Hello,

We sell cutting equipment to small steel fabricators. Many of them still cut plate with a hand torch and have no room for a large profile cutter. We want a CNC gantry flame cutting machine for them, with 3,000 mm between the rail centres. We expect to sell 100 a year.

It must cut carbon steel from 6 to 150 mm thick with oxy-fuel. A second station carries a 100 A plasma torch for thin plate. Only one torch cuts at a time, and users will want to change the distance between them. Each torch must cover 1.6 m along the rails and 1.9 m across. The torch barrels are 32 mm (flame) and 35 mm (plasma), and a torch with its fittings and hoses weighs up to 5 kg. Plate warps in the heat, so the gap to it must be held automatically. The flame must light without anyone reaching in. Parts should be true to ±1 mm over 1 m, and moves between cuts should reach 7 m/min.

The user provides the plasma power source, which has its own supply, and the cutting table, with its top level with the rail footings. Machine and track must fit a bay 3.4 m along the rails and 3.9 m across, and stay below 1.75 m, where extraction ducts run. A 700 kg hoist must be able to lift the complete gantry off its rails. Expect slag, sparks and grinding dust.

The supply is single-phase 230 V, 16 A, 2.6 kW at most. Oxygen comes at 8 bar for cutting and 5 bar for preheating, propane at 1 bar, all with EN 560 unions. Flashback protection must be to ISO 5175.

One operator works from one end of the gantry. An emergency stop must halt all motion and shut off gas and plasma, and releasing it must not restart anything.

## Design

**What the loads really are**

Cutting puts almost no force on the torch, so the loads are weight, acceleration and collisions. I estimate the moving gantry at 560 kg, to be confirmed by weighing. At 0.5 m/s² it needs 280 N, plus about 55 N of rolling drag at 1% of its weight. The severe case is one travel drive blocked while the other pushes.

**Keeping a 3 m gantry square**

Driving one side only would save a motor. But the near carriage would then have to hold the beam square alone, and 0.1 mm of play over its 1,052 mm roller spacing becomes 0.29 mm at the far rail. I drive both sides, and each homes on its own sensor.

Four plain 100 mm wheels carry the weight. If the near side takes two thirds, each near wheel sees 560 × 9.81 × ⅔ / 2 = 1,830 N, shared by two 6204 bearings. Only the near carriage is guided sideways, by four track rollers on the rail head, the inner two on eccentric bushes to take out play. Guiding both sides would make the carriages fight any error in gauge, so the far side floats.

With one side blocked and the other pushing 2,000 N, the rollers see 2,000 × 3,112 / 1,052 = 5.9 kN, against 8.4 kN static.

**Rack drives without play**

On fixed centres, 1 mm of gauge error would give 2 × tan 20° = 0.73 mm of tooth play, most of the tolerance. So each gearbox sits on a swing plate that a spring presses toward the rack. The spring acts 152 mm from the pivot and the pinion 68 mm. At 330 N the mesh stays closed up to 330 × 152 / (68 × tan 20° + 20) = 1,120 N of rack force. Beyond that the pinion backs out 1.3 mm, until a pin stops it with the teeth still engaged.

A 750 W servo gives 2.4 N m. Through 30:1 and a 20-tooth module 2 pinion that is 2.4 × 30 / 0.02 = 3,600 N. The drives limit it to 1,000 N continuous and 2,000 N peak; the gearbox would bear 85 / 0.02 = 4,250 N. At 8 m/min the motor turns at 1,910 rpm, below its 3,000. The cross axis needs far less, but uses the same unit, so there is one drive to build and stock.

The travel racks lie outside the rails, away from the plate, with their teeth facing sideways so that slag does not settle in them. Brass scrapers clear the rail heads.

**A beam for the guides and the hoist's limit**

The nozzle hangs up to 612 mm below the beam's centre, so play in the guides is multiplied at the tip. Two size 20 profile rails 154 mm apart keep that factor at 4. With their 38 mm pads they span 192 mm, which rules out a 150 mm tube. I take a 203 mm square tube with an 8 mm wall. Under 60 kg at mid-span it bends about 0.04 mm (FL³/48EI, 3,065 mm between feet). A 12.7 mm wall would add some 94 kg, more than the hoist has left, for stiffness that nobody needs.

For the hoist the beam has four M16 eyes to DIN 580 on welded bosses, a pair 90 mm outside each rail centre, clear of the hose tracks. Each bears 700 kg upright, more than the whole gantry. Console and torches draw the centre of gravity off the beam's middle. If it lay 20 mm off and 300 mm below the eyes, a single eye at each end would let the gantry tilt by 4°. Pairs 120 mm apart, on legs 1 m long, keep that to 1°.

A bought lifting beam for 1,000 kg is to go with each machine; it isn't in the model yet. Its ends are 3,180 mm apart, so the slings hang upright along the beam, and its hook point is set to the weighed centre of gravity. With its slings it may weigh 80 kg.

The torch stations have no brake, and their 60 kg moved over the full 2,170 mm would shift the centre of gravity by 60 × 2,170 / 560 = 233 mm along the beam. So for weighing and lifting alike, both are closed up at the near end and strapped to the beam.

**One cross drive for two torches**

Since only one torch cuts at a time, the plasma station needs no motor. A rigid bar would tow it, but would fix the spacing or need a set of lengths. A 25 × 0.15 mm stainless band runs round two 60 mm pulleys, and both stations clamp its front strand, so the spacing is set with two screws. Bending round the pulleys stresses the band to about 193,000 × 0.15 / 60 = 480 MPa, before its tension. That has to be set, and the fatigue life of spring-hard 301 worked out under both.

**Following the plate from 6 to 150 mm**

Each lifter moves a slider on two 16 mm rods by a 12 × 4 ball screw. Torch, slider and ram weigh about 11.5 kg with a 6 kg tool, or 113 N. The 0.8 N m motor could push 2π × 0.8 / 0.004 = 1,260 N before losses. A trapezoidal screw would hold the load by itself, but it wears in a lift that corrects its height throughout the cut. The ball screw would run back, so a self-locking worm gear motor holds it.

Two long ball bushes on each rod, 160 mm between centres, take the torch's overhang: 6 kg at 130 mm puts about 24 N on each bush.

The stroke is 170 mm, 153 between limit sensors. The nozzle then stands 12 to 165 mm above the table: 6 mm over the thinnest plate and 15 over the thickest.

A capacitive ring senses the gap at the flame torch. The plasma torch finds the plate by touch, then follows arc voltage. Its magnetic mount lets go at about (80 + 12) × 45 / 163 = 25 N on the tip.

**Gas kept away from sparks and switchgear**

A pilot burner with a spark electrode lights the flame. Solenoid valves sit beside the lifter's head, and every gas inlet of the flame torch and its pilot burner has an arrestor. Oxygen and fuel ports have different threads, M14 and M16, so their fittings cannot be swapped. The hoses cross the cabinet in a steel duct, welded tight into both walls and open at both ends, so a leak goes outside.

Hoses hang from trolleys on an overhead track. A drag chain would hold them too, but beside the motor cables; it carries only the cross motor's cables and the plasma station's control cable. Travel motor cables run inside the beam and pedestals, out of the spatter.

**Making 100 a year**

Welded plate needs no casting patterns for two hundred carriages a year. The carriages and pedestals are mostly laser-cut S235 plate, welded, with the locating holes made afterwards because welding moves the plates. The guide pads are welded to the beam, then their seats and shoulders are milled in one set-up. The lifter housing is 108 mm square aluminium tube, only sawn, drilled and tapped, because bores in the milled deck and foot locate the rods. Cabinet and console are mostly 1.5 mm sheet, folded and welded. The pinions are hobbed 42CrMo4, induction-hardened.

Servos, gearboxes, racks, guides, ball screws, torches, valves and the controller are bought.

**Assembly and service**

On each side the rail goes down first, then the carriage. The travel drives are lowered through the open pedestals before the beam closes them; later, gearbox and motor come out by the window behind the drive cover. The beam arrives with guides, lifting eyes, station plates and lifter housings fitted, and is bolted and dowelled. Band, lifter mechanisms, cross drive, torches, cabinet, console and hose frame follow; covers and rail stops come last. With the head's cover off, each lift motor comes off upward with its lantern after two screws.

**Check against the brief**

- Cutting field: met with the stations closed up, 1,760 × 2,151 mm for each torch between limit sensors against 1,600 × 1,900. Spaced beyond 455 mm they cover less than 1,900 across; the buyer must be asked whether that will do.
- Bay and height: met, 3,045 × 3,535 mm in 3,400 × 3,900, and about 1,570 mm high over the hoses, under 1,750.
- Hoist: weight not shown. By estimate it is 560 kg and 80 kg for the lifting beam with its slings, 640 kg of 700 together; the pieces' weights have to be added up, then the gantry weighed. Slinging is to be tested in a trial lift.
- Tool mass: met, 6 kg allowed for against 5.
- Rail centres and torch barrels: met, 3,000 mm, with clamps for 32 and 35 mm.
- Torch spacing: met, set by hand from 204 mm upward.
- One operator at one end: met, the console stands at the near end.
- Speed: met, 8 m/min against 7.
- Power: met. Three servos at peak force and full speed take 3 × 266 W; with the 240 W supply that is 1.04 kW before losses. Even with half the intake lost it would be 2.1 kW of 2.6.
- Gas connections and flashback protection: met by bought parts to EN 560 and ISO 5175, the arrestors for 10 bar of oxygen and 5 of propane.
- Cutting 6 to 150 mm by flame and thin plate by 100 A plasma, automatic ignition, height control, ±1 mm and life in slag and dust: to be tested.
- Emergency stop: missed so far. One press drops the drives, lifts, gas and plasma, and a separate reset button starts nothing. With stop buttons only at the near end, someone at the far carriage would be 3 m from the nearest, so the beam's far end has one too, 614 mm above the footings. But a single contact of each button drops a single contactor, and one that sticks would defeat the stop. Before release the circuit needs two independent channels, which the model doesn't have: the safety relay, a second way to cut each load, its monitoring and the room in the cabinet have to be worked out. The stop is also to be tested, since travel and cross have no brakes and coast to rest. How far they run on, and so whether they need brakes, comes first.

Still open before release:

- At its upper sensor the plasma tip is only 152 mm above the table, so for the thickest plate its barrel must be slid up in the clamp. Its lifter needs more stroke.
- The flame torch has no breakaway and needs one for its 32 mm barrel.
- The lifting beam hangs about 1.8 m above the footings, so the gantry can only be lifted where the ducts leave a gap across its whole width. I have to ask the buyer for one.
- Above 1,120 N the rack mesh has play. Moving the gantry takes only 335 N, so the drives' 2,000 N peak must come down below 1,120.
- The racks are open to dust and need covers.
- The two travel racks must be set parallel within about 1 mm; the fitter needs a method for it.
- The console's top is 1,143 mm above the footings, low for a standing operator. It needs a longer post.
- For the blocked-drive case the roller bolts, their bushes and the forks with their screws must be calculated at 5.9 kN, then tested.

design.py (build123d, millimetres) builds the pieces and their assembly, and ends with product, the parts list, where each made piece names the folder of its shop programs. Its other words: bodies: what moves as one, the first standing still; joins: how the copies of a body hold; joints: a tree, each at 0 in the pose drawn; stops: copies that meet at the end of a range; loops: pins that close a linkage; couples: gears, screws, belts and cables; springs: their two ends; cables: drawn only; order: each copy with the way it comes from, and how far; show: about six seconds of the product at work; stands: false if it is held, hung or bolted down; mounted: what a wall, door or bench holds; yearly: how many are made in a year; spec: the ratings, loads, sizes and flows of such a product; drives: what moves each axis; tools: tool points with their payload. Part 1 of 5:

FILE: design.py
"""CNC gantry flame cutter, 3,000 mm between the rails. x runs along the rails, y along the beam."""
import functools
import math
from itertools import pairwise

from build123d import *


X, Y, Z = Vector(1, 0, 0), Vector(0, 1, 0), Vector(0, 0, 1)
CUT = Mode.SUBTRACT
BOTH = (-1, 1)

# Stock
SHEET, T3, T5, T6, T8, T10, T13, T16 = 1.52, 3.04, 4.76, 6.35, 7.94, 9.53, 12.7, 15.88
BAR19, BAR25, BAR38, BAR51 = 19.05, 25.4, 38.1, 50.8
TUBE_R, LIGHT_WALL, LIGHT_R, RUNWAY_R = 8, 3, 5, 1
PITCH = {3: 0.5, 4: 0.7, 5: 0.8, 6: 1, 8: 1.25, 10: 1.5, 12: 1.75}
CLEAR = {3: 3.4, 4: 4.5, 5: 5.5, 6: 6.6, 8: 9, 10: 11, 12: 13.5}
CLINCH_HOLE, GROMMET_HOLE, GLAND_HOLE, BUTTON_HOLE = 5.4, 20, 20.2, 22.3  # M4 clinch nut, 20 mm grommet, M20 gland, 22 mm buttons
STUD_HOLE, LUG_T, LUG_END, TAIL_D = 6, 0.8, (22, 0, 2.5), 9.5  # M6 clinch stud, its ring terminal, tail for an 8 mm hose
SWITCH_H, SWITCH_SUNK, SWITCH_GAP = 18, 5, 2.5  # limit sensors work at half their range
GASES = (("oxygen", 8), ("oxygen", 5), ("fuel gas", 1))  # cutting oxygen, preheat oxygen and fuel, in bar
UNIONS, UNION_PITCH = {"oxygen": (13.16, 17), "fuel gas": (16.66, 19)}, 1.337  # EN 560 thread and spanner size: G1/4 right hand, G3/8 left hand
PORTS = {"oxygen": 14, "fuel gas": 16}  # M14x1.5 and M16x1.5, so that no fitting goes into the other gas's port

# Track: 24 kg/m light rail, module 2 racks. z = 0 is the top of the rails' footings and of the cutting table, which belong to the site.
SPAN = 3000
RAIL_L, RAIL_H, RAIL_HEAD, RAIL_FOOT, RAIL_WEB = 3000, 107, 50, 92, 10.9
MODULE, PINION_TEETH, PRESSURE, BACKLASH = 2, 20, 20, 0.1
TOOTH = math.pi * MODULE
PINION_R = MODULE * PINION_TEETH / 2
RACK, RACK_TEETH, CROSS_RACK_TEETH = 24, 477, 382
RACK_SCREWS, CROSS_RACK_SCREWS, RACK_SCREW_Y = range(-1375, 1400, 250), range(-1125, 1200, 250), 14
RACK_Y, RACK_Z = -56, 56
RAIL_MID = 39.5 * TOOTH
BEARER_W = 44.45
BEARER_Z = RACK_Z - BAR19 / 2
BEARER_SCREWS, FISHPLATE_HOLES = (-1250, -750, -250, 250, 750, 1250), (-1460, 1460)
ANCHORS, ANCHOR_HOLE, JACK_OFF = [(x, s * 31) for x in range(-1400, 1500, 560) for s in BOTH], 16, 40  # the site's M12 anchors and M10 levelling screws
STOP_SCREWS, STOP_BUFFER_Z, BUFFER_L = (12, 92), 122, 15
DOG_X, DOG_SCREWS, DOG_SCREW_Z, DOG_TOP = 1110, (-30, 30), 33, 62

# End carriage, about the centre line of its rail's foot; the outer side is -y
TRUCK_END, TRUCK_OUT, TRUCK_IN, TRUCK_LO, TRUCK_HI = 557, -135, 70, 100, 305
TRUCK_MID = (TRUCK_OUT + TRUCK_IN) / 2
TRUCK_ROOM = (TRUCK_OUT + T10, TRUCK_IN - T10)
TRUCK_ROOF = TRUCK_HI - T10
COVER_SCREWS = [(TRUCK_MID + s * 82, z) for s in BOTH for z in (118, 284)]
SCRAPER_SCREWS = [(s * 24, STOP_BUFFER_Z) for s in BOTH]
BULGE_X, BULGE_Z, BULGE_DEEP = 153, (108, 270), 25
BULGE_SCREWS = [(s * 166, z) for s in BOTH for z in (135, 243)]
HATCH_X, HATCH_Z, HATCH_DEEP = 78, (342, 474), 16
HATCH_SCREWS = [(s * 91, z) for s in BOTH for z in (360, 456)]
TRAVEL_SWITCHES, SWITCH_SCREWS = {"near": (-180, 180), "far": (180,)}, (-10, 10)  # each side homes on its own sensor, which squares the gantry
TRAVEL_SWITCH_Y, TRAVEL_SWITCH_Z = TRUCK_ROOM[1] - BAR19 / 2, DOG_TOP + SWITCH_GAP + SWITCH_H
SENSOR_BLOCK_TOP, SENSOR_BLOCK_SCREWS = 124, [(s * 10, 114) for s in BOTH]
BULKHEAD_X, WHEEL_X, WHEEL_D, WHEEL_W, CHEEK_Y = 360, 450, 100, 54, 30
WHEEL_Z = RAIL_H + WHEEL_D / 2
FORK_X = BULKHEAD_X + T13
FORK_LO, FORK_NOSE = 117, 510
FORK_SCREWS = [(s * 28, z) for s in BOTH for z in (238, 272)]
ROLLER_BAR_W, ROLLER_Z, ECCENTRIC = 31.75, 90, 1
ROLLER_X, ROLLER_Y = FORK_NOSE + ROLLER_BAR_W / 2, RAIL_HEAD / 2 + 15
POST_X, POST_D, SPIGOT_L = 473, 82.55, 90
BIN_X, BIN_DEEP, BIN_Z = (400, 555), 190, (135, 455)
BIN_SCREWS = [(x, z) for x in (435, 520) for z in (170, 265)]

# Beam, about its centre line
BEAM, BEAM_R, BEAM_LO, BEAM_Y = 203.2, 12, 512, (-132, 3317)
FACE = BEAM / 2
BEAM_Z = BEAM_LO + FACE
PEDESTAL_FOOT, PEDESTAL_HEAD, PEDESTAL_W = 258, 148, 177.8
CAP_HI = BEAM_LO - T13
CAP_LO = CAP_HI - T16
FOOT_SCREWS, FOOT_DOWELS = [(s * 125, t * 70) for s in BOTH for t in BOTH], [(s * 125, 0) for s in BOTH]
FEET_Y = (TRUCK_MID, SPAN - TRUCK_MID)
BEAM_CAP_SCREWS = [(s * 82, t * (FACE - T8 / 2)) for s in BOTH for t in BOTH]
PAD_Y, GUIDE_Y, GUIDE_Z, GUIDE_W, GUIDE_H = (360, 3050), (430, 2940), 77, 20, 30  # size 20 profile rail
GUIDE_SCREWS = range(GUIDE_Y[0] + 25, GUIDE_Y[1], 60)
BLOCK_SCREWS = [(s * 18, t * 16) for s in BOTH for t in BOTH]
PAD_X = FACE + T13
PLATE_BACK = PAD_X + GUIDE_H
PLATE_FRONT = PLATE_BACK + T16
BAND_W, BAND_T, PULLEY_D, PULLEY_Y = 25, 0.15, 60, (370, 3310)
PULLEY_X = PLATE_FRONT + T13 - PULLEY_D / 2
CHANNEL_W, CHANNEL_H, CHANNEL_T = 76.2, 63.5, 6.35
SLEEVE_L = 15.75  # three sleeves and two bearings fill the channel to 0.25
NEAR_FORK, FAR_FORK = (-32, 32), (-170, 40)
NEAR_FORK_SCREWS, FAR_FORK_SCREWS = [(0, s * 23) for s in BOTH], [(y, s * 22) for y in (-140, -70) for s in BOTH]
JACK_Y, JACK_X, JACK_Z, JACK_SCREWS, JACK_BOLT_L = 3115, 118, 35, (-13, 13), 50
CROSS_STOP_L, CROSS_STOP_SCREWS, CROSS_BUFFER_X = 52, (-11, 11), 156
CHAIN_X, CHAIN_W, CHAIN_H, CHAIN_PITCH, CHAIN_START = -20, 60, 45, 70, 1606
RUNWAY_Y, RUNWAY_SCREWS = (260, 1680), (300, 720, 1140, 1560)
LIFTING_EYES = [(s * 60, y) for y in (-90, SPAN + 90) for s in BOTH]  # clear of the hose tracks, the conduit and the console's hatch
CHAIN_OUTLET, FESTOON_OUTLET = (CHAIN_X, 1760), (-75, 900)
CHAIN_OUTLET_D, FESTOON_OUTLET_D, LEAD_WAY, CHAIN_LANES = 40, 24, 12, {8: -13, 6: -3, 10: 10}  # a lane for each size of cable

# Drive unit, about the pinion's axis under the swing plate; the rack lies toward +y
PINION_DROP, PINION_W, PINION_L, PINION_LIFT = 55, 22, 34, 2
PIVOT_X, HOLD_DOWN_X, HOLD_DOWN_SLOT, SWING_PLAY = -68, 55, (-4, 9), 0.2
SPRING_X, SPRING_Z, SPRING_Y, LUG_FRONT = 84, 6.5, (1, 43), -26
SPRING_OD, SPRING_WIRE, SPRING_COILS, SPRING_FREE = 12.5, 2.5, 11, 51
SPRING_PIN_D, SPRING_PIN_HEAD, SPRING_PIN_SOCKET, SPRING_PIN_GAP, SPRING_BOLT_L = 7, 8, 5, 3, 55
PINION_WAY, GUARD_SCREWS = 54, [(s * 43, -12) for s in BOTH]
GEAR_RATIO, GEARBOX_L, GEARBOX_PILOT, PILOT_DEEP, SERVO_L = 30, 112, 60, 3.5, 125
TRAVEL_DRIVE = (0, RACK_Y - PINION_R, RACK_Z + PINION_LIFT + PINION_DROP)
CROSS_DRIVE = (107, 102, FACE + PINION_LIFT + PINION_DROP)
CROSS_BASE_SCREWS = (10, 85)

# Torch stations, about the lifter's middle at the height of the beam's centre
FLAME_Y, PLASMA_Y, FLAME_HOME, CROSS_TRAVEL = 1446, 2262, 498, 2170  # at home the valve shelf stays 41 from the console, the lifter 109
PLATE_SHORT, PLATE_LONG, BLOCKS_Y, CLAMP_Y = 58, 102, (-18, 62), 80
CLAMP_SCREWS = (-20, 20)
LIFTER_SCREWS = [(s * 30, t * 32) for s in BOTH for t in BOTH]  # lifter face: four M8 on 60 x 64
CLOSED_UP = 2 * PLATE_LONG
CROSS_RACK_X = CROSS_DRIVE[0] - PINION_R
CROSS_RACK_Y = FLAME_Y + CROSS_DRIVE[1] + 23 * TOOTH
CROSS_ENDS = (FLAME_HOME - PLATE_SHORT, FLAME_HOME + CROSS_TRAVEL + CLOSED_UP + PLATE_SHORT)
CROSS_SWITCHES, CROSS_SWITCH_Z = [y - s * PLATE_SHORT for y, s in zip(CROSS_ENDS, BOTH)], -44

# Lifter, about the ram's axis at the foot of the housing
LIFTER, LIFTER_H, LIFTER_Z, STROKE = 107.95, 540, 435, 170
LIFTER_X = PLATE_FRONT + BAR25 + LIFTER / 2
LIFTER_ROOM = LIFTER / 2 - T5
LIFTER_MOUNT = BEAM_Z - LIFTER_Z
RAISED, RAM_L = {"flame": 75, "plasma": 120}, {"flame": 240, "plasma": 335}  # between its limit sensors the plasma tip goes from the table to 152 above it
HEAD_X, HEAD_W, HEAD_TOP = (-195, 57), 114.3, 680
DECK = LIFTER_H + BAR19
HEAD_SCREW_Z, HEAD_SIDE_SCREWS, HEAD_END_SCREWS, HEAD_GROMMET = LIFTER_H + 10, (-182, -62, 20), (-44, 44), (28, 574)
SIDE_GROMMET, HEAD_TERMINALS, HEAD_EARTH = (-170, 587), (-110, 28), (-108, -49)  # the terminals lie open beside the motor
HEAD_TERMINAL_SCREWS, HEAD_POLES, POLE_PITCH = [(s * 24, 0) for s in BOTH], 14, 8
HEAD_TERMINALS_L, POLES_X = HEAD_POLES * POLE_PITCH, [POLE_PITCH * (k - (HEAD_POLES - 1) / 2) for k in range(HEAD_POLES)]
ROD_Y, ROD_Z, RAM_D, SLIDER_H = 31, (15, 546), 38, 230
HOUSING_SEAT, ROD_SEAT, SHAFT_WAY, LANTERN_H = LIFTER + 0.5, 16.04, 18, 44.45
WIPER, BUSH, RAM_THREAD, RAM_STUB, RAM_LOCK_Z = (46, 5), (28, 70), (24, 1.5), 28, 15
SLIDER_TOP, NUT_FLANGE = BAR19 + STROKE + SLIDER_H, 8
COLLAR_Z, NUT_PLATE_SCREWS = SLIDER_TOP + NUT_FLANGE, [(s * 30, 0) for s in BOTH]
MOTOR_SCREWS = [(s * 17, t * 17) for s in BOTH for t in BOTH]
CLEAT_AT, CLEAT_Z, CLEAT_SCREW_Z = 38, (LIFTER_H - 32, LIFTER_H + 1), LIFTER_H - 24  # the cleats draw the deck down on the housing
DECK_SCREWS, EAR_SCREWS = ([(s * CLEAT_AT, s * t * CLEAT_AT) for s in BOTH] for t in (1, -1))
CLEAT_SCREWS = [(s * CLEAT_AT, CLEAT_SCREW_Z) for s in BOTH]
AMPLIFIER_AT, AMPLIFIER, AMPLIFIER_SCREWS = (-8, 238), (80, 20, 44), [(-30, 10), (30, -10)]
AMPLIFIER_PLUGS = [(-18, -AMPLIFIER[1] / 2, s * 36) for s in BOTH]
NUT_SCREWS = [(16 * math.cos(math.radians(a)), 16 * math.sin(math.radians(a))) for a in (60, 120, 240, 300)]  # 12 x 4 ball nut
STRIP_X, STRIP_SCREWS, LIFT_SWITCHES = 45.5, [(33, s * 12) for s in BOTH], (29, SLIDER_TOP - 7)
TONGUE_AT, TONGUE_SEAT, TONGUE_W, TONGUE_Z = (STRIP_X + T3 / 2, 0), (16, 14), 15.5, (7, 15)  # the switch strip's tongue in the lifter's foot
SHELF_X, SHELF_Y, SHELF_LIP_X = (-295, -62), (-130, 15), -155
BRANCH_X, BRANCH_L, SHELF_WAY = -31, 22, (-135, -18)
SHELF_SCREWS = [(x, y) for x in (-165, -80) for y in (-35, 0)]
VALVES, PILOT_VALVE, VALVE_SCREWS = [(-110, y) for y in (-70, -91, -112)], (-200, -91), (-12, 12)
COIL_AT, COIL_SCREWS = (-145, 642), (-39, 39)
FLAME_REACH, FLAME_D, PLASMA_REACH, PLASMA_D = 130, 32, 105, 35  # machine torch barrels of 32 and 35
FLAME_TIP, PLASMA_TIP = -212, -130  # below the holder
BREAKAWAY_D, BREAKAWAY_BORE, BREAKAWAY_CIRCLE, BREAKAWAY_BASE, BREAKAWAY_RING = 90, 56, 74, 8, 10
TORCH_INLETS, TORCH_H, ARRESTOR_L, UNION_TAIL = (30, 0, -30), 520, 56, 26
PILOT_CLAMP_Z, PILOT_X, ELECTRODE_X, SENSOR_X = 140, 62, 27.5, -52

# Console, about its rear lower corner on the near side
CONSOLE_AT, CONSOLE_W = (115, TRUCK_OUT, 525), 470
NOSE, KNEE, BROW = (488, 83), (322, 143), (185, 618)
PANEL, PANEL_V, SCREEN, SCREEN_V = (435, 450), 250, (338, 270), 306  # 17 inch screen
PANEL_SCREWS = [(s * 209, PANEL_V + t * 216) for s in BOTH for t in BOTH]
KEYS = [(-167 + 35 * k, 136) for k in range(8)] + [(-167 + 23 * k, v) for k in range(10) for v in (108, 86, 64)]
START_KEY, STOP_KEY, RESET_KEY = (75, 102), (75, 64), (146, 106)
SWITCH_PLATE_SCREWS = [(s * 209, t * 66) for s in BOTH for t in BOTH]
BUTTONS = [("Red button", -160, 36), ("Green button", -160, 0), ("Green button", -160, -36), ("Selector switch", -100, 0), ("Selector switch", -30, 0),
           ("Emergency stop", 50, 0), ("Red button", 115, 20), ("Red button", 115, -20), ("USB socket", 170, -10)]
CONTROL_ON = BUTTONS[2][1:]  # the button that resets the stop circuit
SERVICE_SCREWS = [(y, z) for y in (178, 438) for z in (238, 578)]

# Cabinet, about its front lower corner on the near side
CABINET_AT, CABINET_D, CABINET_W, CABINET_H = (-255, TRUCK_OUT, 428), 215, 500, 720
ARM, ARMS_Y, ARM_Z = 101.6, (54, 446), 143
ARM_L = -FACE - CABINET_AT[0] - T10
ARM_SCREWS = [(s * 20, t * 33) for s in BOTH for t in BOTH]
BEAM_EARTH, CABINET_EARTH, CONSOLE_EARTH = (36, 0), (215, 552), (150, 320)
CONDUIT_Y, CONDUIT_Z, CONDUIT_SCREWS = 115, 908, (-31, 31)
FAN_AT = (172, 636)
FAN_SCREWS = [(s * 35.75, t * 35.75) for s in BOTH for t in BOTH]  # 80 mm fan
MANIFOLD_AT, MANIFOLD_L, MANIFOLD_OFF, GAS_PORTS = (-86, 437), 140, 16, (30, 0, -30)
MANIFOLD_SCREWS = [(s * 15, t * 40) for s in BOTH for t in BOTH]
DUCT, DUCT_SLOPE, DUCT_PROUD = (101.6, 25.4), 8, 6
LOUVRE, SIDE_LOUVRES = (70, 14, 7), [(-100, z) for z in range(592, 700, 24)]
BACK_LOUVRES = [(CABINET_W / 2 + u, z) for u in (-100, 0, 100) for z in range(70, 150, 24)]  # the fan's air leaves below the drives
SIDE_STOP, ISOLATOR = (-160, 220), (-75, 220)
GLANDS = [(405, 675), (360, 675)]  # mains and plasma control
BACK_SCREWS = [(y, z) for y in (14, CABINET_W - 14) for z in (40, 360, 680)]
BOSS_L, BOSSES = 18, [(y, z) for y in (45, 455) for z in (210, 515)]
CHASSIS_X = -SHEET - BOSS_L - T3
UNITS = {  # where each unit sits on the chassis, and its screws
    "Servo drive": ([(300, 335), (365, 335), (430, 335)], [(0, -79), (0, 79)]),
    "Power supply": ([(136, 255)], [(-74, -40), (74, 40)]),
    "Mains filter": ([(241, 335)], [(0, -44), (0, 44)]),
    "Height controller": ([(180, 100), (320, 100)], [(-54, 0), (54, 0)]),
}
BOARD_AT, BOARD, BOARD_T, BOARD_HOLE = (128, 385), (160, 90), 1.6, 3.2
BOARD_TERMINALS = {"supply": (58, -1), "emergency stop": (42, -1), "stop and start": (21, -1), "controller": (-32, -1), "outputs": (37, 1), "lifts and fan": (-22, 1), "contactor": (-57, 1)}
BOARD_SCREWS = [(x, t * 39) for x in (-74, 0, 74) for t in BOTH]
DIN_AT, DIN_SCREWS = (310, 510), (-120, 120)

# Hose frame
HOSE_POSTS, HOSE_POST_LO, TRACK_TOP = (463, 2490), 550, 1505
HOSE_POST_X = -FACE - T10 - BAR51 / 2
POST_FOOT_SCREWS = [(s * 46, t * 55) for s in BOTH for t in BOTH]
HOSE_ARM_X, TRACKS_X, TRACK_Y, TRACK_W, TRACK_H, TRACK_T = (-215, 50), (-190, -10), (260, 2680), 40, 36, 2.5
TRACK_BOLTS, TRACK_BOLT_Z = (TRACK_Y[0] + 15, TRACK_Y[1] - 15), -22
HANGERS = [{1450: 0.18, 1555: 0.22, 1790: 0.4}, {955: 0.08, 1520: 0.3, 1890: 0.55}]  # on each track: place, and share of the cross travel
HANGER_DROP, TIES_Y = 128, ((690, 790), (720,))
TROLLEY_L, TROLLEY_WHEEL, TROLLEY_AXLES = 62, 30, (-16, 16)
TROLLEY_Z = TRACK_T - TRACK_H + TROLLEY_WHEEL / 2
FRAME_BOND, TOW_EYE_X = (46, 170), 24
INLETS = [("Mains inlet", 72), ("Plasma inlet", 114), ("Plasma inlet", 156)]
INLET_SCREWS = (12, 36)

PIECES, MAKERS, HOLES, being_made = {}, {}, {}, []


def piece(name, entry):
    """Enters a piece in the parts list. Its function builds it once, and notes its holes."""
    def enter(function):
        @functools.cache
        @functools.wraps(function)
        def build():
            being_made.append(name)
            HOLES[name] = []
            part = function()
            being_made.pop()
            for h in HOLES[name]:
                if "bought" in entry and h["kind"] == "tap":
                    entry.setdefault("threads", []).append(thread(False, h["d"], h["pitch"], h["at"], h["at"] + h["way"] * h["depth"]))
            return part
        PIECES[name], MAKERS[name], build.piece = entry, build, name
        return build
    return enter


def made(name, material, finish, **more):
    return piece(name, {"folder": name.lower().replace(" ", "_"), "material": material, "finish": finish, **more})


def bought(name, sold_as, material, finish, grams, **more):
    return piece(name, {"bought": sold_as, "material": material, "finish": finish, "grams": grams, **more})


def thread(male, d, pitch, start, end):
    return {"male": male, "d": d, "pitch": pitch, "from": list(start), "to": list(end)}


S235, DC01, ALU, FREE_CUTTING = "mild steel S235", "steel DC01", "aluminium 6061-T6", "free-cutting steel 11SMnPb30"
RED, YELLOW, BLACK, GREY, UMBER = "#e2201a paint", "#f0b40a paint", "#202024 paint", "#bcc0c4 paint", "#4b3d39 paint"


# Features. Outlines across x are given in (y, z), across y in (x, z), across z in (x, y).
def about(half, middle=0):
    return (middle - half, middle + half)


def rect(u, v):
    return [(u[0], v[0]), (u[1], v[0]), (u[1], v[1]), (u[0], v[1])]


def mirrored(half):
    return half + [(-u, v) for u, v in reversed(half)]


def bolt_circle(d):
    return [(s * d / math.sqrt(8), t * d / math.sqrt(8)) for s in BOTH for t in BOTH]


def across(way, level):
    return Plane.YZ.offset(level) if way == X else Plane.XZ.offset(-level) if way == Y else Plane.XY.offset(level)


def slab(way, span, corners, r=0, mode=Mode.ADD):
    """Extrudes an outline with corners of radius r over a span."""
    with BuildSketch(across(way, span[0])) as outline:
        Polygon(*corners, align=None)
        if r:
            fillet(outline.vertices(), r)
    extrude(outline.sketch, amount=span[1] - span[0], dir=way, mode=mode)


def block(x, y, z, mode=Mode.ADD):
    slab(Z, z, rect(x, y), mode=mode)


def rod(d, start, way, length, mode=Mode.ADD):
    add(Solid.make_cylinder(d / 2, length, Plane(start, z_dir=way)), mode=mode)


def turned(profile, mode=Mode.ADD):
    """Revolves a half section of (radius, z) about z."""
    with BuildSketch(Plane.XZ) as half:
        Polygon(*profile, align=None)
    revolve(half.sketch, Axis.Z, mode=mode)


def hexagon(flats, span, mode=Mode.ADD):
    with BuildSketch(across(Z, span[0])) as outline:
        RegularPolygon(flats / 2, 6, major_radius=False)
    extrude(outline.sketch, amount=span[1] - span[0], mode=mode)


def box_tube(way, span, w, h, wall, r):
    slab(way, span, rect(about(w / 2), about(h / 2)), r)
    slab(way, span, rect(about(w / 2 - wall), about(h / 2 - wall)), max(r - wall, 0), CUT)


def fold(way, span, corners, t):
    """Folded sheet: the metal lies left of the line through the corners; the inner bend radius is t."""
    points = [Vector(*c) for c in corners]
    runs = [(b - a).normalized() for a, b in pairwise(points)]
    left = [Z.cross(run) for run in runs]
    edges = [Edge.make_line(points[k], points[k] + left[k] * t) for k in (0, -1)]
    for depth in (0, t):
        at = points[0] + left[0] * depth
        for k, (before, after) in enumerate(pairwise(runs)):
            setback = (2 * t if before.cross(after).Z > 0 else t) * math.tan(math.radians(before.get_angle(after) / 2))
            start, end = points[k + 1] - before * setback + left[k] * depth, points[k + 1] + after * setback + left[k + 1] * depth
            edges += [Edge.make_line(at, start), Edge.make_tangent_arc(start, before, end)]
            at = end
        edges.append(Edge.make_line(at, points[-1] + left[-1] * depth))
    extrude(across(way, span[0]) * Face(Wire.combine(edges, 1e-6)[0]), amount=span[1] - span[0], dir=way)


def holes(kind, points, way, d, depth, blind=False, pitch=None, sunk=None):
    """Holes from the points along way. A blind one is drilled deeper and ends in the drill's point; sunk: a counterbore's diameter and depth."""
    core = d - pitch if kind == "tap" else d
    drilled = depth + (3 * pitch if blind and kind == "tap" else 0)
    profile = [(0, 0), *([(sunk[0] / 2, 0), (sunk[0] / 2, sunk[1]), (d / 2, sunk[1])] if sunk else [(d / 2, 0)]), (d / 2, depth)]
    if drilled > depth:
        profile += [(core / 2, depth), (core / 2, drilled)]
    profile.append((0, drilled + (0.3 * core if blind else 0)))
    cutter = Solid.revolve(Face(Wire.make_polygon([(r, 0, z) for r, z in profile])), 360, Axis.Z)
    add([Plane(p, z_dir=way).location * cutter for p in points], mode=CUT)
    HOLES[being_made[-1]] += [dict(kind=kind, at=Vector(p), way=way, d=d, depth=depth, drilled=drilled, blind=blind, pitch=pitch, sunk=sunk) for p in points]


def drill(points, way, d, depth, **more):
    holes("drill", points, way, d, depth, **more)


def ream(points, way, d, depth):
    holes("ream", points, way, d, depth)


def tap(points, way, d, depth, blind=False, pitch=None):
    holes("tap", points, way, d, depth, blind, pitch or PITCH[d])


def pierce(points, way, d, depth):
    """Round openings that are cut with the outline."""
    add([Solid.make_cylinder(d / 2, depth, Plane(p, z_dir=way)) for p in points], mode=CUT)


def on(way, level, spots):
    """Points of a pattern on the plane across way."""
    return [across(way, level).from_local_coords(tuple(s)) for s in spots]


def shifted(spots, u, v):
    return [(a + u, b + v) for a, b in spots]


def ring(bore, outside, z0, z1):
    return rect((bore / 2, outside / 2), (z0, z1))


# Standard parts
SOCKET_HEADS = {3: (5.5, 2.5), 4: (7, 3), 5: (8.5, 4), 6: (10, 5), 8: (13, 6), 10: (16, 8), 12: (18, 10)}
BUTTON_HEADS = {4: (7.6, 2.2, 2.5), 5: (9.5, 2.75, 3), 6: (10.5, 3.3, 4), 10: (17.5, 5.5, 6)}
NUTS, NYLOC_H, HEX_HEADS = {4: (7, 3.2), 6: (10, 5.2), 8: (13, 6.8), 10: (16, 8.4)}, {4: 5, 6: 7, 10: 11.4}, {6: 4, 8: 5.3}
WASHERS, THICK_WASHER = {8: (8.4, 16, 1.6)}, (10.5, 25, 4)
BEARINGS = {"608": (8, 22, 7), "6000": (10, 26, 8), "6204": (20, 47, 14), "NATR10": (10, 30, 15)}
BEARING_GRAMS, SEAT_PRESS = {"608": 12, "6000": 20, "6204": 108, "NATR10": 64}, 0.012


def make_cap_screw(d, length):
    head, key = SOCKET_HEADS[d]
    with BuildPart() as screw:
        turned([(0, -length), (0.4 * d, -length), (d / 2, 0.1 * d - length), (d / 2, 0), (head / 2, 0), (head / 2, 0.9 * d), (head / 2 - 0.1 * d, d), (0, d)])
        hexagon(key, (0.45 * d, d), CUT)
    return screw.part


def make_button_screw(d, length):
    head, high, key = BUTTON_HEADS[d]
    with BuildPart() as screw:
        with BuildSketch(Plane.XZ):
            with BuildLine():
                Polyline((0.22 * head, high), (0, high), (0, -length), (0.4 * d, -length), (d / 2, 0.1 * d - length), (d / 2, 0), (head / 2, 0), (head / 2, 0.15 * high))
                RadiusArc((0.22 * head, high), (head / 2, 0.15 * high), 0.6 * head)
            make_face()
        revolve(axis=Axis.Z)
        hexagon(key, (0.4 * high, high), CUT)
    return screw.part


def make_set_screw(d, length):
    with BuildPart() as screw:
        turned([(0, -length), (0.4 * d, -length), (d / 2, 0.1 * d - length), (d / 2, 0), (0, 0)])
        hexagon(d / 2, (-d / 2, 0), CUT)
    return screw.part


def make_hex_bolt(d, length):
    with BuildPart() as bolt:
        turned([(0, -length), (0.4 * d, -length), (d / 2, 0.1 * d - length), (d / 2, 0), (0, 0)])
        hexagon(NUTS[d][0], (0, HEX_HEADS[d]))
    return bolt.part


def make_nut(d):
    flats, high = NUTS[d]
    with BuildPart() as nut:
        hexagon(flats, (0, high))
        Hole(d / 2)
    return nut.part


def make_nyloc(d):
    flats, high = NUTS[d]
    with BuildPart() as nut:
        hexagon(flats, (0, high))
        turned([(0, high), (0.47 * flats, high), (0.4 * flats, NYLOC_H[d]), (0, NYLOC_H[d])])
        Hole(d / 2)
    return nut.part


def make_ring(bore, outside, wide):
    with BuildPart() as part:
        turned(ring(bore, outside, 0, wide))
    return part.part


def standard(name, sold_as, function, *sizes):
    if name not in PIECES:
        piece(name, {"bought": sold_as})(lambda: function(*sizes))
    return name


def cap_screw(d, length):
    return standard(f"Cap screw M{d}x{length}", f"ISO4762 M{d}x{length}", make_cap_screw, d, length)


def button_screw(d, length):
    return standard(f"Button screw M{d}x{length}", f"ISO7380 M{d}x{length}", make_button_screw, d, length)


def set_screw(d, length):
    return standard(f"Set screw M{d}x{length}", f"ISO4026 M{d}x{length}", make_set_screw, d, length)


def hex_bolt(d, length):
    return standard(f"Hexagon bolt M{d}x{length}", f"ISO4017 M{d}x{length}", make_hex_bolt, d, length)


def nut(d):
    return standard(f"Nut M{d}", f"ISO4032 M{d}", make_nut, d)


def nyloc(d):
    return standard(f"Self-locking nut M{d}", f"ISO10511 M{d}", make_nyloc, d)


def washer(d):
    return standard(f"Washer M{d}", f"ISO7089 M{d}", make_ring, *WASHERS[d])


def bearing(number):
    bore, outside, wide = BEARINGS[number]
    race = bore + 0.32 * (outside - bore)
    halves = {f"Bearing {number} inner ring": (bore, race, 0.25), f"Bearing {number} outer ring": (race + 0.1, outside, 0.75)}
    sold_as = "sealed yoke track roller NATR10-PP, needle bearing 10 x 30 x 15, 8.4 kN static" if number == "NATR10" else f"sealed ball bearing {number}-2RS"
    for name, (a, b, share) in halves.items():
        if name not in PIECES:
            bought(name, sold_as, "bearing steel", "ground steel", share * BEARING_GRAMS[number])(functools.partial(make_ring, a, b, wide))
    return list(halves)


@piece("Clinch nut", {"bought": "CLINCH M4"})
def make_clinch_nut():
    with BuildPart() as part:
        turned([(2, -0.9), (CLINCH_HOLE / 2, -0.9), (CLINCH_HOLE / 2, 0), (3.95, 0), (3.95, 2), (2, 2)])
    return part.part


@piece("Earth stud", {"bought": "STUD M6x16"})
def make_earth_stud():
    with BuildPart() as part:
        turned([(0, 0), (3, 0), (3, 15.4), (2.4, 16), (0, 16)])
    return part.part


@bought("Earth lug", "crimp ring terminal M6, 1.5-2.5 mm2", "copper", "tin", 1.5)
def make_earth_lug():
    with BuildPart() as part:
        rod(12, (0, 0, 0), Z, LUG_T)
        block((0, 14), about(2), (0, LUG_T))
        rod(4.8, LUG_END, -X, 11)
        Hole(3.2)
    return part.part


@piece("Dowel", {"bought": "ISO2338 10x24"})
def make_dowel():
    with BuildPart() as part:
        rod(10, (0, 0, 0), Z, 24)
        chamfer(part.edges().filter_by(GeomType.CIRCLE), 1)
    return part.part


EXTERNAL_CIRCLIP_T = 1.2  # ring thickness
EXTERNAL_CIRCLIP_LUG = 4  # height of the lugs, across the ring
EXTERNAL_CIRCLIP_B = 2.6  # ring's width opposite the gap
EXTERNAL_CIRCLIP_HOLE = 2  # plier holes
EXTERNAL_CIRCLIP_WIDE = 4  # width of a lug, along the ring
EXTERNAL_CIRCLIP_GROOVE = 19  # groove diameter
EXTERNAL_CIRCLIP_GAP = 3.6  # gap between the lugs, fitted


@bought("Circlip", "shaft circlip DIN 471 20 x 1.2, groove 19 x 1.3", "spring steel", "blackened spring steel", 1.3)
def make_external_circlip_ring():
    inner = EXTERNAL_CIRCLIP_GROOVE / 2  # it sits on the groove's floor
    across = EXTERNAL_CIRCLIP_GAP / 2 + EXTERNAL_CIRCLIP_WIDE / 2  # from the middle to a plier hole
    with BuildPart() as ring:
        with BuildSketch() as flat:
            with Locations((0, 0.2 * EXTERNAL_CIRCLIP_B)):
                Circle(inner + 0.8 * EXTERNAL_CIRCLIP_B)  # off centre: the ring thins towards its lugs
            with Locations((-across, -0.6 * inner), (across, -0.6 * inner)):
                Rectangle(EXTERNAL_CIRCLIP_WIDE, inner + EXTERNAL_CIRCLIP_LUG, align=(Align.CENTER, Align.MAX))
            Circle(inner + EXTERNAL_CIRCLIP_LUG, mode=Mode.INTERSECT)
            Circle(inner, mode=Mode.SUBTRACT)
            Rectangle(EXTERNAL_CIRCLIP_GAP, inner + 2 * EXTERNAL_CIRCLIP_LUG, align=(Align.CENTER, Align.MAX), mode=Mode.SUBTRACT)
            fillet(flat.vertices(), 0.15 * EXTERNAL_CIRCLIP_B)
            down = math.sqrt((inner + EXTERNAL_CIRCLIP_LUG - EXTERNAL_CIRCLIP_HOLE) ** 2 - across**2)
            with Locations((-across, -down), (across, -down)):
                Circle(EXTERNAL_CIRCLIP_HOLE / 2, mode=Mode.SUBTRACT)  # for the pliers
        extrude(amount=EXTERNAL_CIRCLIP_T)
    return ring.part


PARALLEL_KEY_B = 5  # width
PARALLEL_KEY_H = 5  # height
PARALLEL_KEY_L = 20  # length over the round ends
PARALLEL_KEY_CHAMFER = 0.3  # chamfer of the long edges


@bought("Key", "parallel key DIN6885 A 5 x 5 x 20, steel C45", "steel C45", "bright steel", 3.7)
def make_parallel_key_key():
    with BuildPart() as key:
        with BuildSketch():
            SlotOverall(PARALLEL_KEY_L, PARALLEL_KEY_B)
        extrude(amount=PARALLEL_KEY_H)
        chamfer(key.faces().sort_by(Axis.Z)[0].edges() + key.faces().sort_by(Axis.Z)[-1].edges(), PARALLEL_KEY_CHAMFER)
    return key.part


RUBBER_GROMMET_HOLE = 20  # hole in the panel
RUBBER_GROMMET_T = 1.5  # panel thickness
RUBBER_GROMMET_BORE = 15  # bore, for the cable
RUBBER_GROMMET_OD = 25  # flange diameter
RUBBER_GROMMET_F = 2  # flange thickness, each side
RUBBER_GROMMET_H = 5.5  # height over all
RUBBER_GROMMET_SKIN = 0  # skin that closes the bore at the outer face, 0 if open


@bought("Grommet", "rubber grommet for a 20 mm hole, 20 x 15, 1.5 mm panel", "rubber", "black rubber", 1.9, flexible=True)
def make_rubber_grommet_grommet():
    with BuildPart() as grommet:
        with Locations((0, 0, RUBBER_GROMMET_F / 2), (0, 0, -RUBBER_GROMMET_T - RUBBER_GROMMET_F / 2)):
            Cylinder(RUBBER_GROMMET_OD / 2, RUBBER_GROMMET_F)
        fillet(grommet.edges(), 0.4 * RUBBER_GROMMET_F)
        with Locations((0, 0, -RUBBER_GROMMET_T / 2)):
            Cylinder(RUBBER_GROMMET_HOLE / 2, RUBBER_GROMMET_T)  # the groove that the panel sits in
        with Locations((0, 0, RUBBER_GROMMET_F - RUBBER_GROMMET_SKIN)):
            Cylinder(RUBBER_GROMMET_BORE / 2, RUBBER_GROMMET_H - RUBBER_GROMMET_SKIN, align=(Align.CENTER, Align.CENTER, Align.MAX), mode=Mode.SUBTRACT)
        rims = grommet.edges().filter_by(GeomType.CIRCLE).filter_by(lambda e: abs(e.radius - RUBBER_GROMMET_BORE / 2) < 0.01).sort_by(Axis.Z)
        fillet(rims[:1] if RUBBER_GROMMET_SKIN else rims, 0.2 * RUBBER_GROMMET_F)
    return grommet.part


@bought("Thick washer", "thick washer DIN 7349 M10", "steel", "zinc steel", 12.7)
def make_thick_washer():
    return make_ring(*THICK_WASHER)


def snap_bush(hole, wall=T8):
    """Four slit arms with barbs catch behind the wall."""
    r, catch, end = hole / 2, -wall - 0.4, -wall - 3.4
    with BuildPart() as part:
        turned([(r - 1, end), (r - 0.3, end), (r + 0.5, catch), (r - 0.05, catch), (r - 0.05, 0), (r + 2, 0), (r + 2, 1.5), (r, 1.5), (r - 1, 0.5)])
        block(about(hole), about(1), (end, 0), CUT)
        block(about(1), about(hole), (end, 0), CUT)
    return part.part


@bought("Chain outlet bush", "nylon snap-in cable bush for a 40 mm hole, 8 mm wall", "PA6", "black plastic", 2)
def make_chain_outlet_bush():
    return snap_bush(CHAIN_OUTLET_D)


@bought("Festoon outlet bush", "nylon snap-in cable bush for a 24 mm hole, 8 mm wall", "PA6", "black plastic", 1.2)
def make_festoon_outlet_bush():
    return snap_bush(FESTOON_OUTLET_D)


@bought("Small cable bush", "nylon snap-in cable bush for a 12 mm hole, 8 mm wall", "PA6", "black plastic", 0.5)
def make_small_cable_bush():
    return snap_bush(LEAD_WAY)


@bought("Deck cable bush", "nylon snap-in cable bush for a 12 mm hole, 19 mm wall", "PA6", "black plastic", 0.9)
def make_deck_cable_bush():
    return snap_bush(LEAD_WAY, BAR19)


def cable_gland(lead):
    """Body, seal and dome nut are drawn in one, tightened on the lead"""
    with BuildPart() as part:
        turned([(0, -9), (10, -9), (10, 7), (12, 7), (12, 20), (8, 27), (0, 27)])
        for span in ((0, 6), (7, 17)):
            hexagon(25, span)
        Hole(lead / 2)
    return part.part


MAINS_D, CONTROL_D, GLAND_THREAD = 11, 7, [thread(True, 20, 1.5, (0, 0, 0), (0, 0, -9))]


@bought("Mains gland", "cable gland M20x1.5 for 8 to 13 mm, with strain relief", "PA6", "black plastic", 10, threads=GLAND_THREAD)
def make_mains_gland():
    return cable_gland(MAINS_D)


@bought("Control gland", "cable gland M20x1.5 for 5 to 9 mm, with strain relief", "PA6", "black plastic", 11, threads=GLAND_THREAD)
def make_control_gland():
    return cable_gland(CONTROL_D)


@bought("Gland nut", "locknut M20x1.5 for a cable gland", "PA6", "black plastic", 2)
def make_gland_nut():
    with BuildPart() as part:
        hexagon(26, (0, 6))
        tap([(0, 0, 0)], Z, 20, 6, pitch=1.5)
    return part.part


def union_nipple(gas, start, end):
    return thread(True, UNIONS[gas][0], UNION_PITCH, (0, 0, start), (0, 0, end))


def union_nut(gas):
    """An EN 560 union nut on a nipple that ends at z = 0; the left-hand one is notched. It turns on its fitting, but is drawn in one with it"""
    d, flats = UNIONS[gas]
    hexagon(flats, (-9, 6))
    tap([(0, 0, -9)], Z, d, 9, pitch=UNION_PITCH)
    if gas == "fuel gas":
        turned([(flats / 2 + 0.3, -1.5), (flats / 2 + 2, -3), (flats / 2 + 2, 0)], CUT)


def hose_tail(gas):
    with BuildPart() as part:
        rod(TAIL_D, (0, 0, 0), Z, UNION_TAIL)
        union_nut(gas)
        Hole(3)
    return part.part


@bought("Inlet tail", "oxygen hose tail 8 mm with union nut G1/4 right hand, EN 560", "brass", "brass", 25)
def make_inlet_tail():
    return hose_tail("oxygen")


@bought("Fuel inlet tail", "fuel gas hose tail 8 mm with notched union nut G3/8 left hand, EN 560", "brass", "brass", 30)
def make_fuel_inlet_tail():
    return hose_tail("fuel gas")


@bought("Hose ferrule", "crimp ferrule for gas hose 8 x 12", "brass", "nickel", 6)
def make_hose_ferrule():
    """The hose that it squeezes onto the tail is drawn as part of it"""
    with BuildPart() as part:
        turned([(TAIL_D / 2, -16), (6.5, -16), (7.2, -15), (7.2, 5), (6.4, 5), (6.1, 0), (TAIL_D / 2, 0)])
    return part.part


@bought("Buffer", "rubber buffer 20 x 15 M6, one stud 10 mm", "rubber", "black rubber", 12, threads=[thread(True, 6, 1, (0, 0, 0), (0, 0, -10))])
def make_buffer():
    with BuildPart() as part:
        turned([(0, -10), (3, -10), (3, 0), (10, 0), (10, BUFFER_L - 2), (8, BUFFER_L), (0, BUFFER_L)])
    return part.part


@bought("Limit switch", "inductive limit sensor 18 x 18 x 36, active face opposite the mounting face, 24 V, normally closed, 5 mm range on all metals (factor 1)", "PBT", "#e0a010 plastic", 40)
def make_limit_switch():
    with BuildPart() as part:
        slab(Z, (0, SWITCH_H), rect(about(SWITCH_H), about(SWITCH_H / 2)), 1.5)
        drill([(u, 0, SWITCH_H) for u in SWITCH_SCREWS], -Z, CLEAR[3], SWITCH_H, sunk=(6, SWITCH_SUNK))
    return part.part


# Track
@bought("Rail", "light rail 24 kg/m, 3000 long, head planed to 50, drilled and spot-faced", "steel", "#a09a94 steel", 72000)
def make_rail():
    foot, web, head = RAIL_FOOT / 2, RAIL_WEB / 2, RAIL_HEAD / 2
    with BuildPart() as part:
        slab(X, about(RAIL_L / 2), mirrored([(foot, 0), (foot, 7), (10, 16), (web, 21), (web, 74), (10, 79), (head, 83), (head, RAIL_H - 2), (head - 2, RAIL_H)]))
        drill([(x, web, BEARER_Z) for x in BEARER_SCREWS + FISHPLATE_HOLES], -Y, CLEAR[8], RAIL_WEB)
        drill(on(Z, 15, ANCHORS), -Z, ANCHOR_HOLE, 15, sunk=(28, 8))  # flat seats, and 2 each way to set line and gauge
        tap([(x - math.copysign(JACK_OFF, x), y, 15) for x, y in ANCHORS], -Z, 10, 15)
        tap([(s * DOG_X + u, web, DOG_SCREW_Z) for s in BOTH for u in DOG_SCREWS], -Y, 6, RAIL_WEB)
        for s in BOTH:
            tap([(s * RAIL_L / 2, 0, z) for z in STOP_SCREWS], X * -s, 10, 20, blind=True)
    return part.part


@made("Rack bearer", S235, BLACK)
def make_rack_bearer():
    with BuildPart() as part:
        block(about(RAIL_L / 2 - 1), (-BEARER_W, 0), about(BAR19 / 2))
        tap([(x, 0, 0) for x in BEARER_SCREWS + FISHPLATE_HOLES], -Y, 8, 17, blind=True)
        tap([(x, RACK_Y + RACK_SCREW_Y + RAIL_WEB / 2, BAR19 / 2) for x in RACK_SCREWS], -Z, 6, 11, blind=True)
    return part.part


def rack(teeth, screws):
    """The pitch line is the x axis; the teeth point to -y, and each end halves a gap."""
    slope, half = math.tan(math.radians(PRESSURE)), teeth * TOOTH / 2
    tip, root = TOOTH / 4 - MODULE * slope, TOOTH / 4 + 1.25 * MODULE * slope
    flanks = [((k + 0.5) * TOOTH - half + u, v) for k in range(teeth) for u, v in ((-root, 1.25 * MODULE), (-tip, -MODULE), (tip, -MODULE), (root, 1.25 * MODULE))]
    with BuildPart() as part:
        slab(Z, (0, RACK), [(-half, RACK - MODULE), (-half, 1.25 * MODULE), *flanks, (half, 1.25 * MODULE), (half, RACK - MODULE)])
        drill([(x, RACK_SCREW_Y, RACK) for x in screws], -Z, CLEAR[6], RACK, sunk=(11, 7))
    return part.part


@bought("Rack", "gear rack module 2, 24 x 24, 477 teeth, grade 7", "steel C45", "bright steel", 12150)
def make_rack():
    return rack(RACK_TEETH, RACK_SCREWS)


@bought("Cross rack", "gear rack module 2, 24 x 24, 382 teeth, grade 7", "steel C45", "bright steel", 9730)
def make_cross_rack():
    return rack(CROSS_RACK_TEETH, CROSS_RACK_SCREWS)


@made("Rail stop", S235, "blackened steel")
def make_rail_stop():
    with BuildPart() as part:
        slab(X, (0, T13), rect(about(RAIL_HEAD / 2), (0, STOP_BUFFER_Z + 12)), 6)
        drill([(T13, 0, z) for z in STOP_SCREWS], -X, CLEAR[10], T13)
        tap([(T13, 0, STOP_BUFFER_Z)], -X, 6, T13)
    return part.part


@made("Trip dog", S235, "blackened steel")
def make_trip_dog():
    with BuildPart() as part:
        fold(X, about(50), [(TRUCK_ROOM[1] + 2 - RAIL_WEB / 2, DOG_TOP), (0, DOG_TOP), (0, 22)], T5)
        pierce([(u, 0, DOG_SCREW_Z) for u in DOG_SCREWS], Y, CLEAR[6], T5)
    return part.part


# End carriage
SIDE_OUTLINE = rect(about(TRUCK_END), (TRUCK_LO, TRUCK_ROOF))
PEDESTAL_OUTLINE = mirrored([(PEDESTAL_FOOT, TRUCK_HI), (PEDESTAL_HEAD, CAP_LO)])
PEDESTAL_LEAN = math.degrees(math.atan2(PEDESTAL_FOOT - PEDESTAL_HEAD, CAP_LO - TRUCK_HI))
SLOPE_L = math.hypot(PEDESTAL_FOOT - PEDESTAL_HEAD, CAP_LO - TRUCK_HI)
MOTOR_WELL = rect(about(105), (-PEDESTAL_W / 2, 28))


@made("Outer side", S235, RED)
def make_outer_side():
    with BuildPart() as part:
        slab(Y, (0, T10), SIDE_OUTLINE)
        slab(Y, (0, T10), rect(about(135), (TRAVEL_DRIVE[2] - 3, 260)), 10, CUT)  # gearbox and motor come out by this window and its notch
        slab(Y, (0, T10), rect(about(PINION_WAY / 2), (TRUCK_LO, TRAVEL_DRIVE[2])), mode=CUT)
        tap(on(Y, 0, BULGE_SCREWS), Y, 5, T10)
    return part.part


def inner_side(side):
    slab(Y, (-T10, 0), SIDE_OUTLINE)
    drill([p for x in TRAVEL_SWITCHES[side] for p in on(Y, 0, shifted(SENSOR_BLOCK_SCREWS, x, 0))], -Y, CLEAR[5], T10)


@made("Near inner side", S235, RED)
def make_near_inner_side():
    with BuildPart() as part:
        inner_side("near")
    return part.part


@made("Far inner side", S235, RED)
def make_far_inner_side():
    with BuildPart() as part:
        inner_side("far")
        tap(on(Y, 0, BIN_SCREWS), -Y, 5, T10)
    return part.part


@made("Sensor block", ALU, "black anodised aluminium")
def make_sensor_block():
    """Holds a travel sensor face down over the trip dogs"""
    with BuildPart() as part:
        block(about(BAR38 / 2), about(BAR19 / 2), (TRAVEL_SWITCH_Z, SENSOR_BLOCK_TOP))
        tap([(u, 0, TRAVEL_SWITCH_Z) for u in SWITCH_SCREWS], Z, 3, 8, blind=True)
        tap(on(Y, BAR19 / 2, SENSOR_BLOCK_SCREWS), -Y, 5, 12, blind=True)
    return part.part


@made("Carriage top", S235, RED)
def make_carriage_top():
    with BuildPart() as part:
        block(about(TRUCK_END), about(TRUCK_IN - TRUCK_MID), (0, T10))
        slab(Z, (0, T10), MOTOR_WELL, 10, CUT)
    return part.part


@made("Bulkhead", S235, RED)
def make_bulkhead():
    with BuildPart() as part:
        slab(X, about(T13 / 2), rect(TRUCK_ROOM, (RAIL_H + 6, TRUCK_ROOF)))
        tap(on(X, T13 / 2, FORK_SCREWS), -X, 10, T13)
    return part.part


@made("End frame", S235, RED)
def make_end_frame():
    (a, b), rim = TRUCK_ROOM, 22
    with BuildPart() as part:
        slab(X, about(T10 / 2), [(a, TRUCK_LO), (a + rim, TRUCK_LO), (a + rim, 270), (a + 2 * rim, 285), (b - rim, 285), (b - rim, TRUCK_LO), (b, TRUCK_LO), (b, TRUCK_ROOF), (a, TRUCK_ROOF)])
        tap(on(X, T10 / 2, COVER_SCREWS), -X, 5, T10)
    return part.part


@made("Pedestal outer side", S235, RED)
def make_pedestal_outer_side():
    with BuildPart() as part:
        slab(Y, (-T8, 0), PEDESTAL_OUTLINE)
        slab(Y, (-T8, 0), rect(about(60), (360, 448)), 10, CUT)
        tap(on(Y, -T8, HATCH_SCREWS), Y, 5, T8)
    return part.part


@made("Pedestal inner side", S235, RED)
def make_pedestal_inner_side():
    with BuildPart() as part:
        slab(Y, (0, T8), PEDESTAL_OUTLINE)
    return part.part


@made("Pedestal slope", S235, RED)
def make_pedestal_slope():
    bevel = T8 * math.tan(math.radians(PEDESTAL_LEAN))
    with BuildPart() as part:
        slab(Y, about(PEDESTAL_W / 2), [(0, 0), (0, SLOPE_L), (-T8, SLOPE_L + bevel), (-T8, bevel)])
    return part.part


@made("Pedestal cap", S235, RED)
def make_pedestal_cap():
    with BuildPart() as part:
        slab(Z, (-T16, 0), rect(about(PEDESTAL_HEAD + 2), about(TRUCK_IN - TRUCK_MID)), 3)
        slab(Z, (-T16, 0), MOTOR_WELL, 10, CUT)
        tap(on(Z, 0, FOOT_SCREWS), -Z, 12, T16)
        ream(on(Z, 0, FOOT_DOWELS), -Z, 9.98, T16)
    return part.part


@made("End cover", S235, GREY)
def make_end_cover():
    """It takes the buffer's blow."""
    with BuildPart() as part:
        slab(X, about(T6 / 2), rect(about(99, TRUCK_MID), (TRUCK_LO + 1, TRUCK_HI - 3)), 4)
        slab(X, about(T6 / 2), rect(about(29), (TRUCK_LO - 10, RAIL_H + 4)), 3, CUT)
        drill(on(X, T6 / 2, COVER_SCREWS), -X, CLEAR[5], T6)
        tap(on(X, T6 / 2, SCRAPER_SCREWS), -X, 5, T6)
    return part.part


@made("Scraper", "brass C260", BLACK)
def make_scraper():
    with BuildPart() as part:
        with BuildSketch(Plane.YZ):
            with Locations((0, RAIL_H + 0.2)):
                RectangleRounded(76, 30, 3, align=(Align.CENTER, Align.MIN))
            with Locations(*SCRAPER_SCREWS):
                SlotCenterToCenter(4, CLEAR[5], rotation=90, mode=CUT)
        extrude(amount=T5 / 2, both=True)
    return part.part


def cover_pan(half, span, deep, screws):
    low, high = span
    with BuildPart() as part:
        fold(Z, (low + 3.5, high - 3.5), [(-half - 22, -SHEET), (-half, -SHEET), (-half, -deep), (half, -deep), (half, -SHEET), (half + 22, -SHEET)], SHEET)
        fold(X, about(half - 3.5), [(-0.5, high), (-deep, high), (-deep, low), (-0.5, low)], SHEET)
        pierce(on(Y, 0, screws), -Y, CLEAR[5], SHEET)
    return part.part


@made("Drive cover", DC01, RED)
def make_drive_cover():
    return cover_pan(BULGE_X, BULGE_Z, BULGE_DEEP, BULGE_SCREWS)


@made("Pedestal hatch", DC01, RED)
def make_pedestal_hatch():
    return cover_pan(HATCH_X, HATCH_Z, HATCH_DEEP, HATCH_SCREWS)


@made("Tool bin", DC01, YELLOW)
def make_tool_bin():
    with BuildPart() as part:
        fold(Z, BIN_Z, [(BIN_X[1], BIN_DEEP), (BIN_X[0], BIN_DEEP), (BIN_X[0], 0), (BIN_X[1], 0)], SHEET)
        pierce(on(Y, 0, BIN_SCREWS), Y, CLEAR[5], SHEET)
        pierce(on(Y, BIN_DEEP, BIN_SCREWS), -Y, 12, SHEET)  # for the driver
    return part.part

@made("Bin floor", DC01, YELLOW)
def make_bin_floor():
    with BuildPart() as part:
        fold(Y, (SHEET, BIN_DEEP - SHEET), [(BIN_X[0] + 2 * SHEET, BIN_Z[0]), (BIN_X[1], BIN_Z[0]), (BIN_X[1], BIN_Z[1])], SHEET)
    return part.part


# Wheel unit
@made("Fork back", S235, BLACK)
def make_fork_back():
    with BuildPart() as part:
        slab(X, (0, T16), rect(about(52), (FORK_LO - 4, 287)), 4)
        drill(on(X, T16, FORK_SCREWS), -X, CLEAR[10], T16)
    return part.part


@made("Fork cheek", S235, BLACK)
def make_fork_cheek():
    back, nose, low, thread_from = FORK_X + T16 - WHEEL_X, FORK_NOSE - WHEEL_X, FORK_LO - WHEEL_Z, -22
    with BuildPart() as part:
        slab(Y, about(T13 / 2), [(back, low), (nose, low), (nose, -7), (25, 33), (back, 58)])
        ream([(0, T13 / 2, 0)], -Y, 20.03, T13)
        drill([(0, 0, low)], Z, CLEAR[6], thread_from - low, blind=True)
        tap([(0, 0, thread_from)], Z, 6, 13)
    return part.part


@made("Roller bar", S235, BLACK)
def make_roller_bar():
    with BuildPart() as part:
        block(about(ROLLER_BAR_W / 2), about(56), (0, BAR19))
        ream([(0, s * ROLLER_Y, BAR19) for s in BOTH], -Z, 16, BAR19)
    return part.part


def bearing_seat(number, way, end, lead_in):
    """Half a hub's bore, from its middle outward."""
    seat, wide = BEARINGS[number][1] - SEAT_PRESS, BEARINGS[number][2]
    return [(way / 2, end - wide), (seat / 2, end - wide), (seat / 2, end - lead_in), (seat / 2 + lead_in, end)]


WHEEL_HALF = bearing_seat("6204", 40, WHEEL_W / 2, 0.8) + [(WHEEL_D / 2 - 2, WHEEL_W / 2), (WHEEL_D / 2, WHEEL_W / 2 - 2)]


@made("Wheel", "steel C45", "ground steel")
def make_wheel():
    with BuildPart() as part:
        turned(WHEEL_HALF + [(r, -z) for r, z in reversed(WHEEL_HALF)])
    return part.part


AXLE_HEAD_Y, AXLE_R, CIRCLIP_GROOVE = -CHEEK_Y - T13, 9.99, (19, 1.3)  # the standing inner rings slide on
AXLE_GRIP = 0.5 - 2 * AXLE_HEAD_Y
AXLE_PROFILE = [(0, -4), (12.5, -4), (12.5, 0), (AXLE_R, 0), (AXLE_R, AXLE_GRIP + 4), (9, AXLE_GRIP + 5), (0, AXLE_GRIP + 5)]


@made("Axle", "steel C45", "blackened steel")
def make_axle():
    with BuildPart() as part:
        turned(AXLE_PROFILE)
        turned(ring(CIRCLIP_GROOVE[0], 21, AXLE_GRIP, AXLE_GRIP + CIRCLIP_GROOVE[1]), CUT)  # groove for a DIN 471 circlip
    return part.part


WHEEL_SPACER = (20.5, 27, CHEEK_Y - WHEEL_W / 2 - 0.3)


@made("Wheel spacer", FREE_CUTTING, "blackened steel")
def make_wheel_spacer():
    return make_ring(*WHEEL_SPACER)


WHEEL_SLEEVE = (*WHEEL_SPACER[:2], WHEEL_W - 2 * BEARINGS["6204"][2] - 0.1)


@made("Wheel sleeve", FREE_CUTTING, "blackened steel")
def make_wheel_sleeve():
    return make_ring(*WHEEL_SLEEVE)


BUSH_NOSE = ROLLER_Z + BEARINGS["NATR10"][2] - FORK_LO
BUSH_PROFILE = [(0, BUSH_NOSE), (7, BUSH_NOSE), (7, BUSH_NOSE + 2), (7.98, BUSH_NOSE + 2), (7.98, 16.5), (7.48, 17), (0, 17)]


def roller_bush(offset):
    with BuildPart() as part:
        turned(BUSH_PROFILE)
        hexagon(BAR19, (BUSH_NOSE + 2, 0))
        drill([(offset, 0, 17)], -Z, 10.2, 17 - BUSH_NOSE)
    return part.part


@made("Plain bush", FREE_CUTTING, "blackened steel")
def make_plain_bush():
    return roller_bush(0)


@made("Eccentric bush", FREE_CUTTING, "blackened steel")
def make_eccentric_bush():
    return roller_bush(ECCENTRIC)


# Drive unit
PIN_SPOTS, LUG_BACK = [(PIVOT_X, 0), (HOLD_DOWN_X, 0)], LUG_FRONT - T13
PIN_THREADS = [thread(False, 10, 1.5, (*spot, 0), (*spot, -T13)) for spot in PIN_SPOTS]
TRAVEL_BASE_HALF, CROSS_BASE_HALF, BASE_FRONT = 230, 110, 45
SPANNER_WAY = (SPRING_X - 16, 125)  # room for a spanner on the spring bolt's nut


def drive_base(half, back, rear_corner):
    slab(Z, (-T13, 0), [(-half, back), (SPANNER_WAY[0], back), (SPANNER_WAY[0], LUG_BACK), *rear_corner, (half, BASE_FRONT), (-half, BASE_FRONT)], 3)
    pierce([(0, 0, 0)], -Z, PINION_WAY, T13)
    tap(on(Z, 0, PIN_SPOTS), -Z, 10, T13)
    tap(on(Z, 0, GUARD_SCREWS), -Z, 5, T13)


@made("Travel drive base", S235, RED, threads=PIN_THREADS)
def make_travel_drive_base():
    """It bridges the outer side's window and is welded to the full wall at both ends"""
    back = TRUCK_ROOM[0] - TRAVEL_DRIVE[1]
    with BuildPart() as part:
        drive_base(TRAVEL_BASE_HALF, back, [(SPANNER_WAY[1], LUG_BACK), (SPANNER_WAY[1], back), (TRAVEL_BASE_HALF, back)])
        block(about(PINION_WAY / 2), (back, 0), (-T13, 0), CUT)
    return part.part


CROSS_BASE_SPOTS = [(y - CROSS_DRIVE[1], CROSS_DRIVE[0] - PLATE_BACK - T16 / 2) for y in CROSS_BASE_SCREWS]


@made("Cross drive base", S235, BLACK, threads=PIN_THREADS)
def make_cross_drive_base():
    with BuildPart() as part:
        drive_base(CROSS_BASE_HALF, -56, [(CROSS_BASE_HALF, LUG_BACK)])
        drill(on(Z, 0, CROSS_BASE_SPOTS), -Z, CLEAR[8], T13, sunk=(14, 8.5))
    return part.part


@made("Pinion guard", DC01, BLACK)
def make_pinion_guard():
    """Its wings end 4 mm from the rack's teeth."""
    half, foot, back, front, wing, low = 32, 52, -30, 3, PINION_R - MODULE - 4, T13 - PINION_DROP - 3.5
    with BuildPart() as part:
        fold(Y, (back + 3.5, front), [(-foot, -SHEET), (-half, -SHEET), (-half, low), (half, low), (half, -SHEET), (foot, -SHEET)], SHEET)
        fold(X, about(half - 3.5), [(back, -4), (back, low), (front, low)], SHEET)
        for s in BOTH:
            block(sorted((s * half, s * (half - SHEET))), (front, wing), (low + 5, -5))
        pierce(on(Z, 0, GUARD_SCREWS), -Z, CLEAR[5], SHEET)
    return part.part


@made("Spring lug", S235, BLACK, threads=[thread(False, 6, 1, (0, 0, SPRING_Z), (0, -T13, SPRING_Z))])
def make_spring_lug():
    with BuildPart() as part:
        block(about(BAR25 / 2), (-T13, 0), (0, 18))
        tap([(0, 0, SPRING_Z)], -Y, 6, T13)
    return part.part
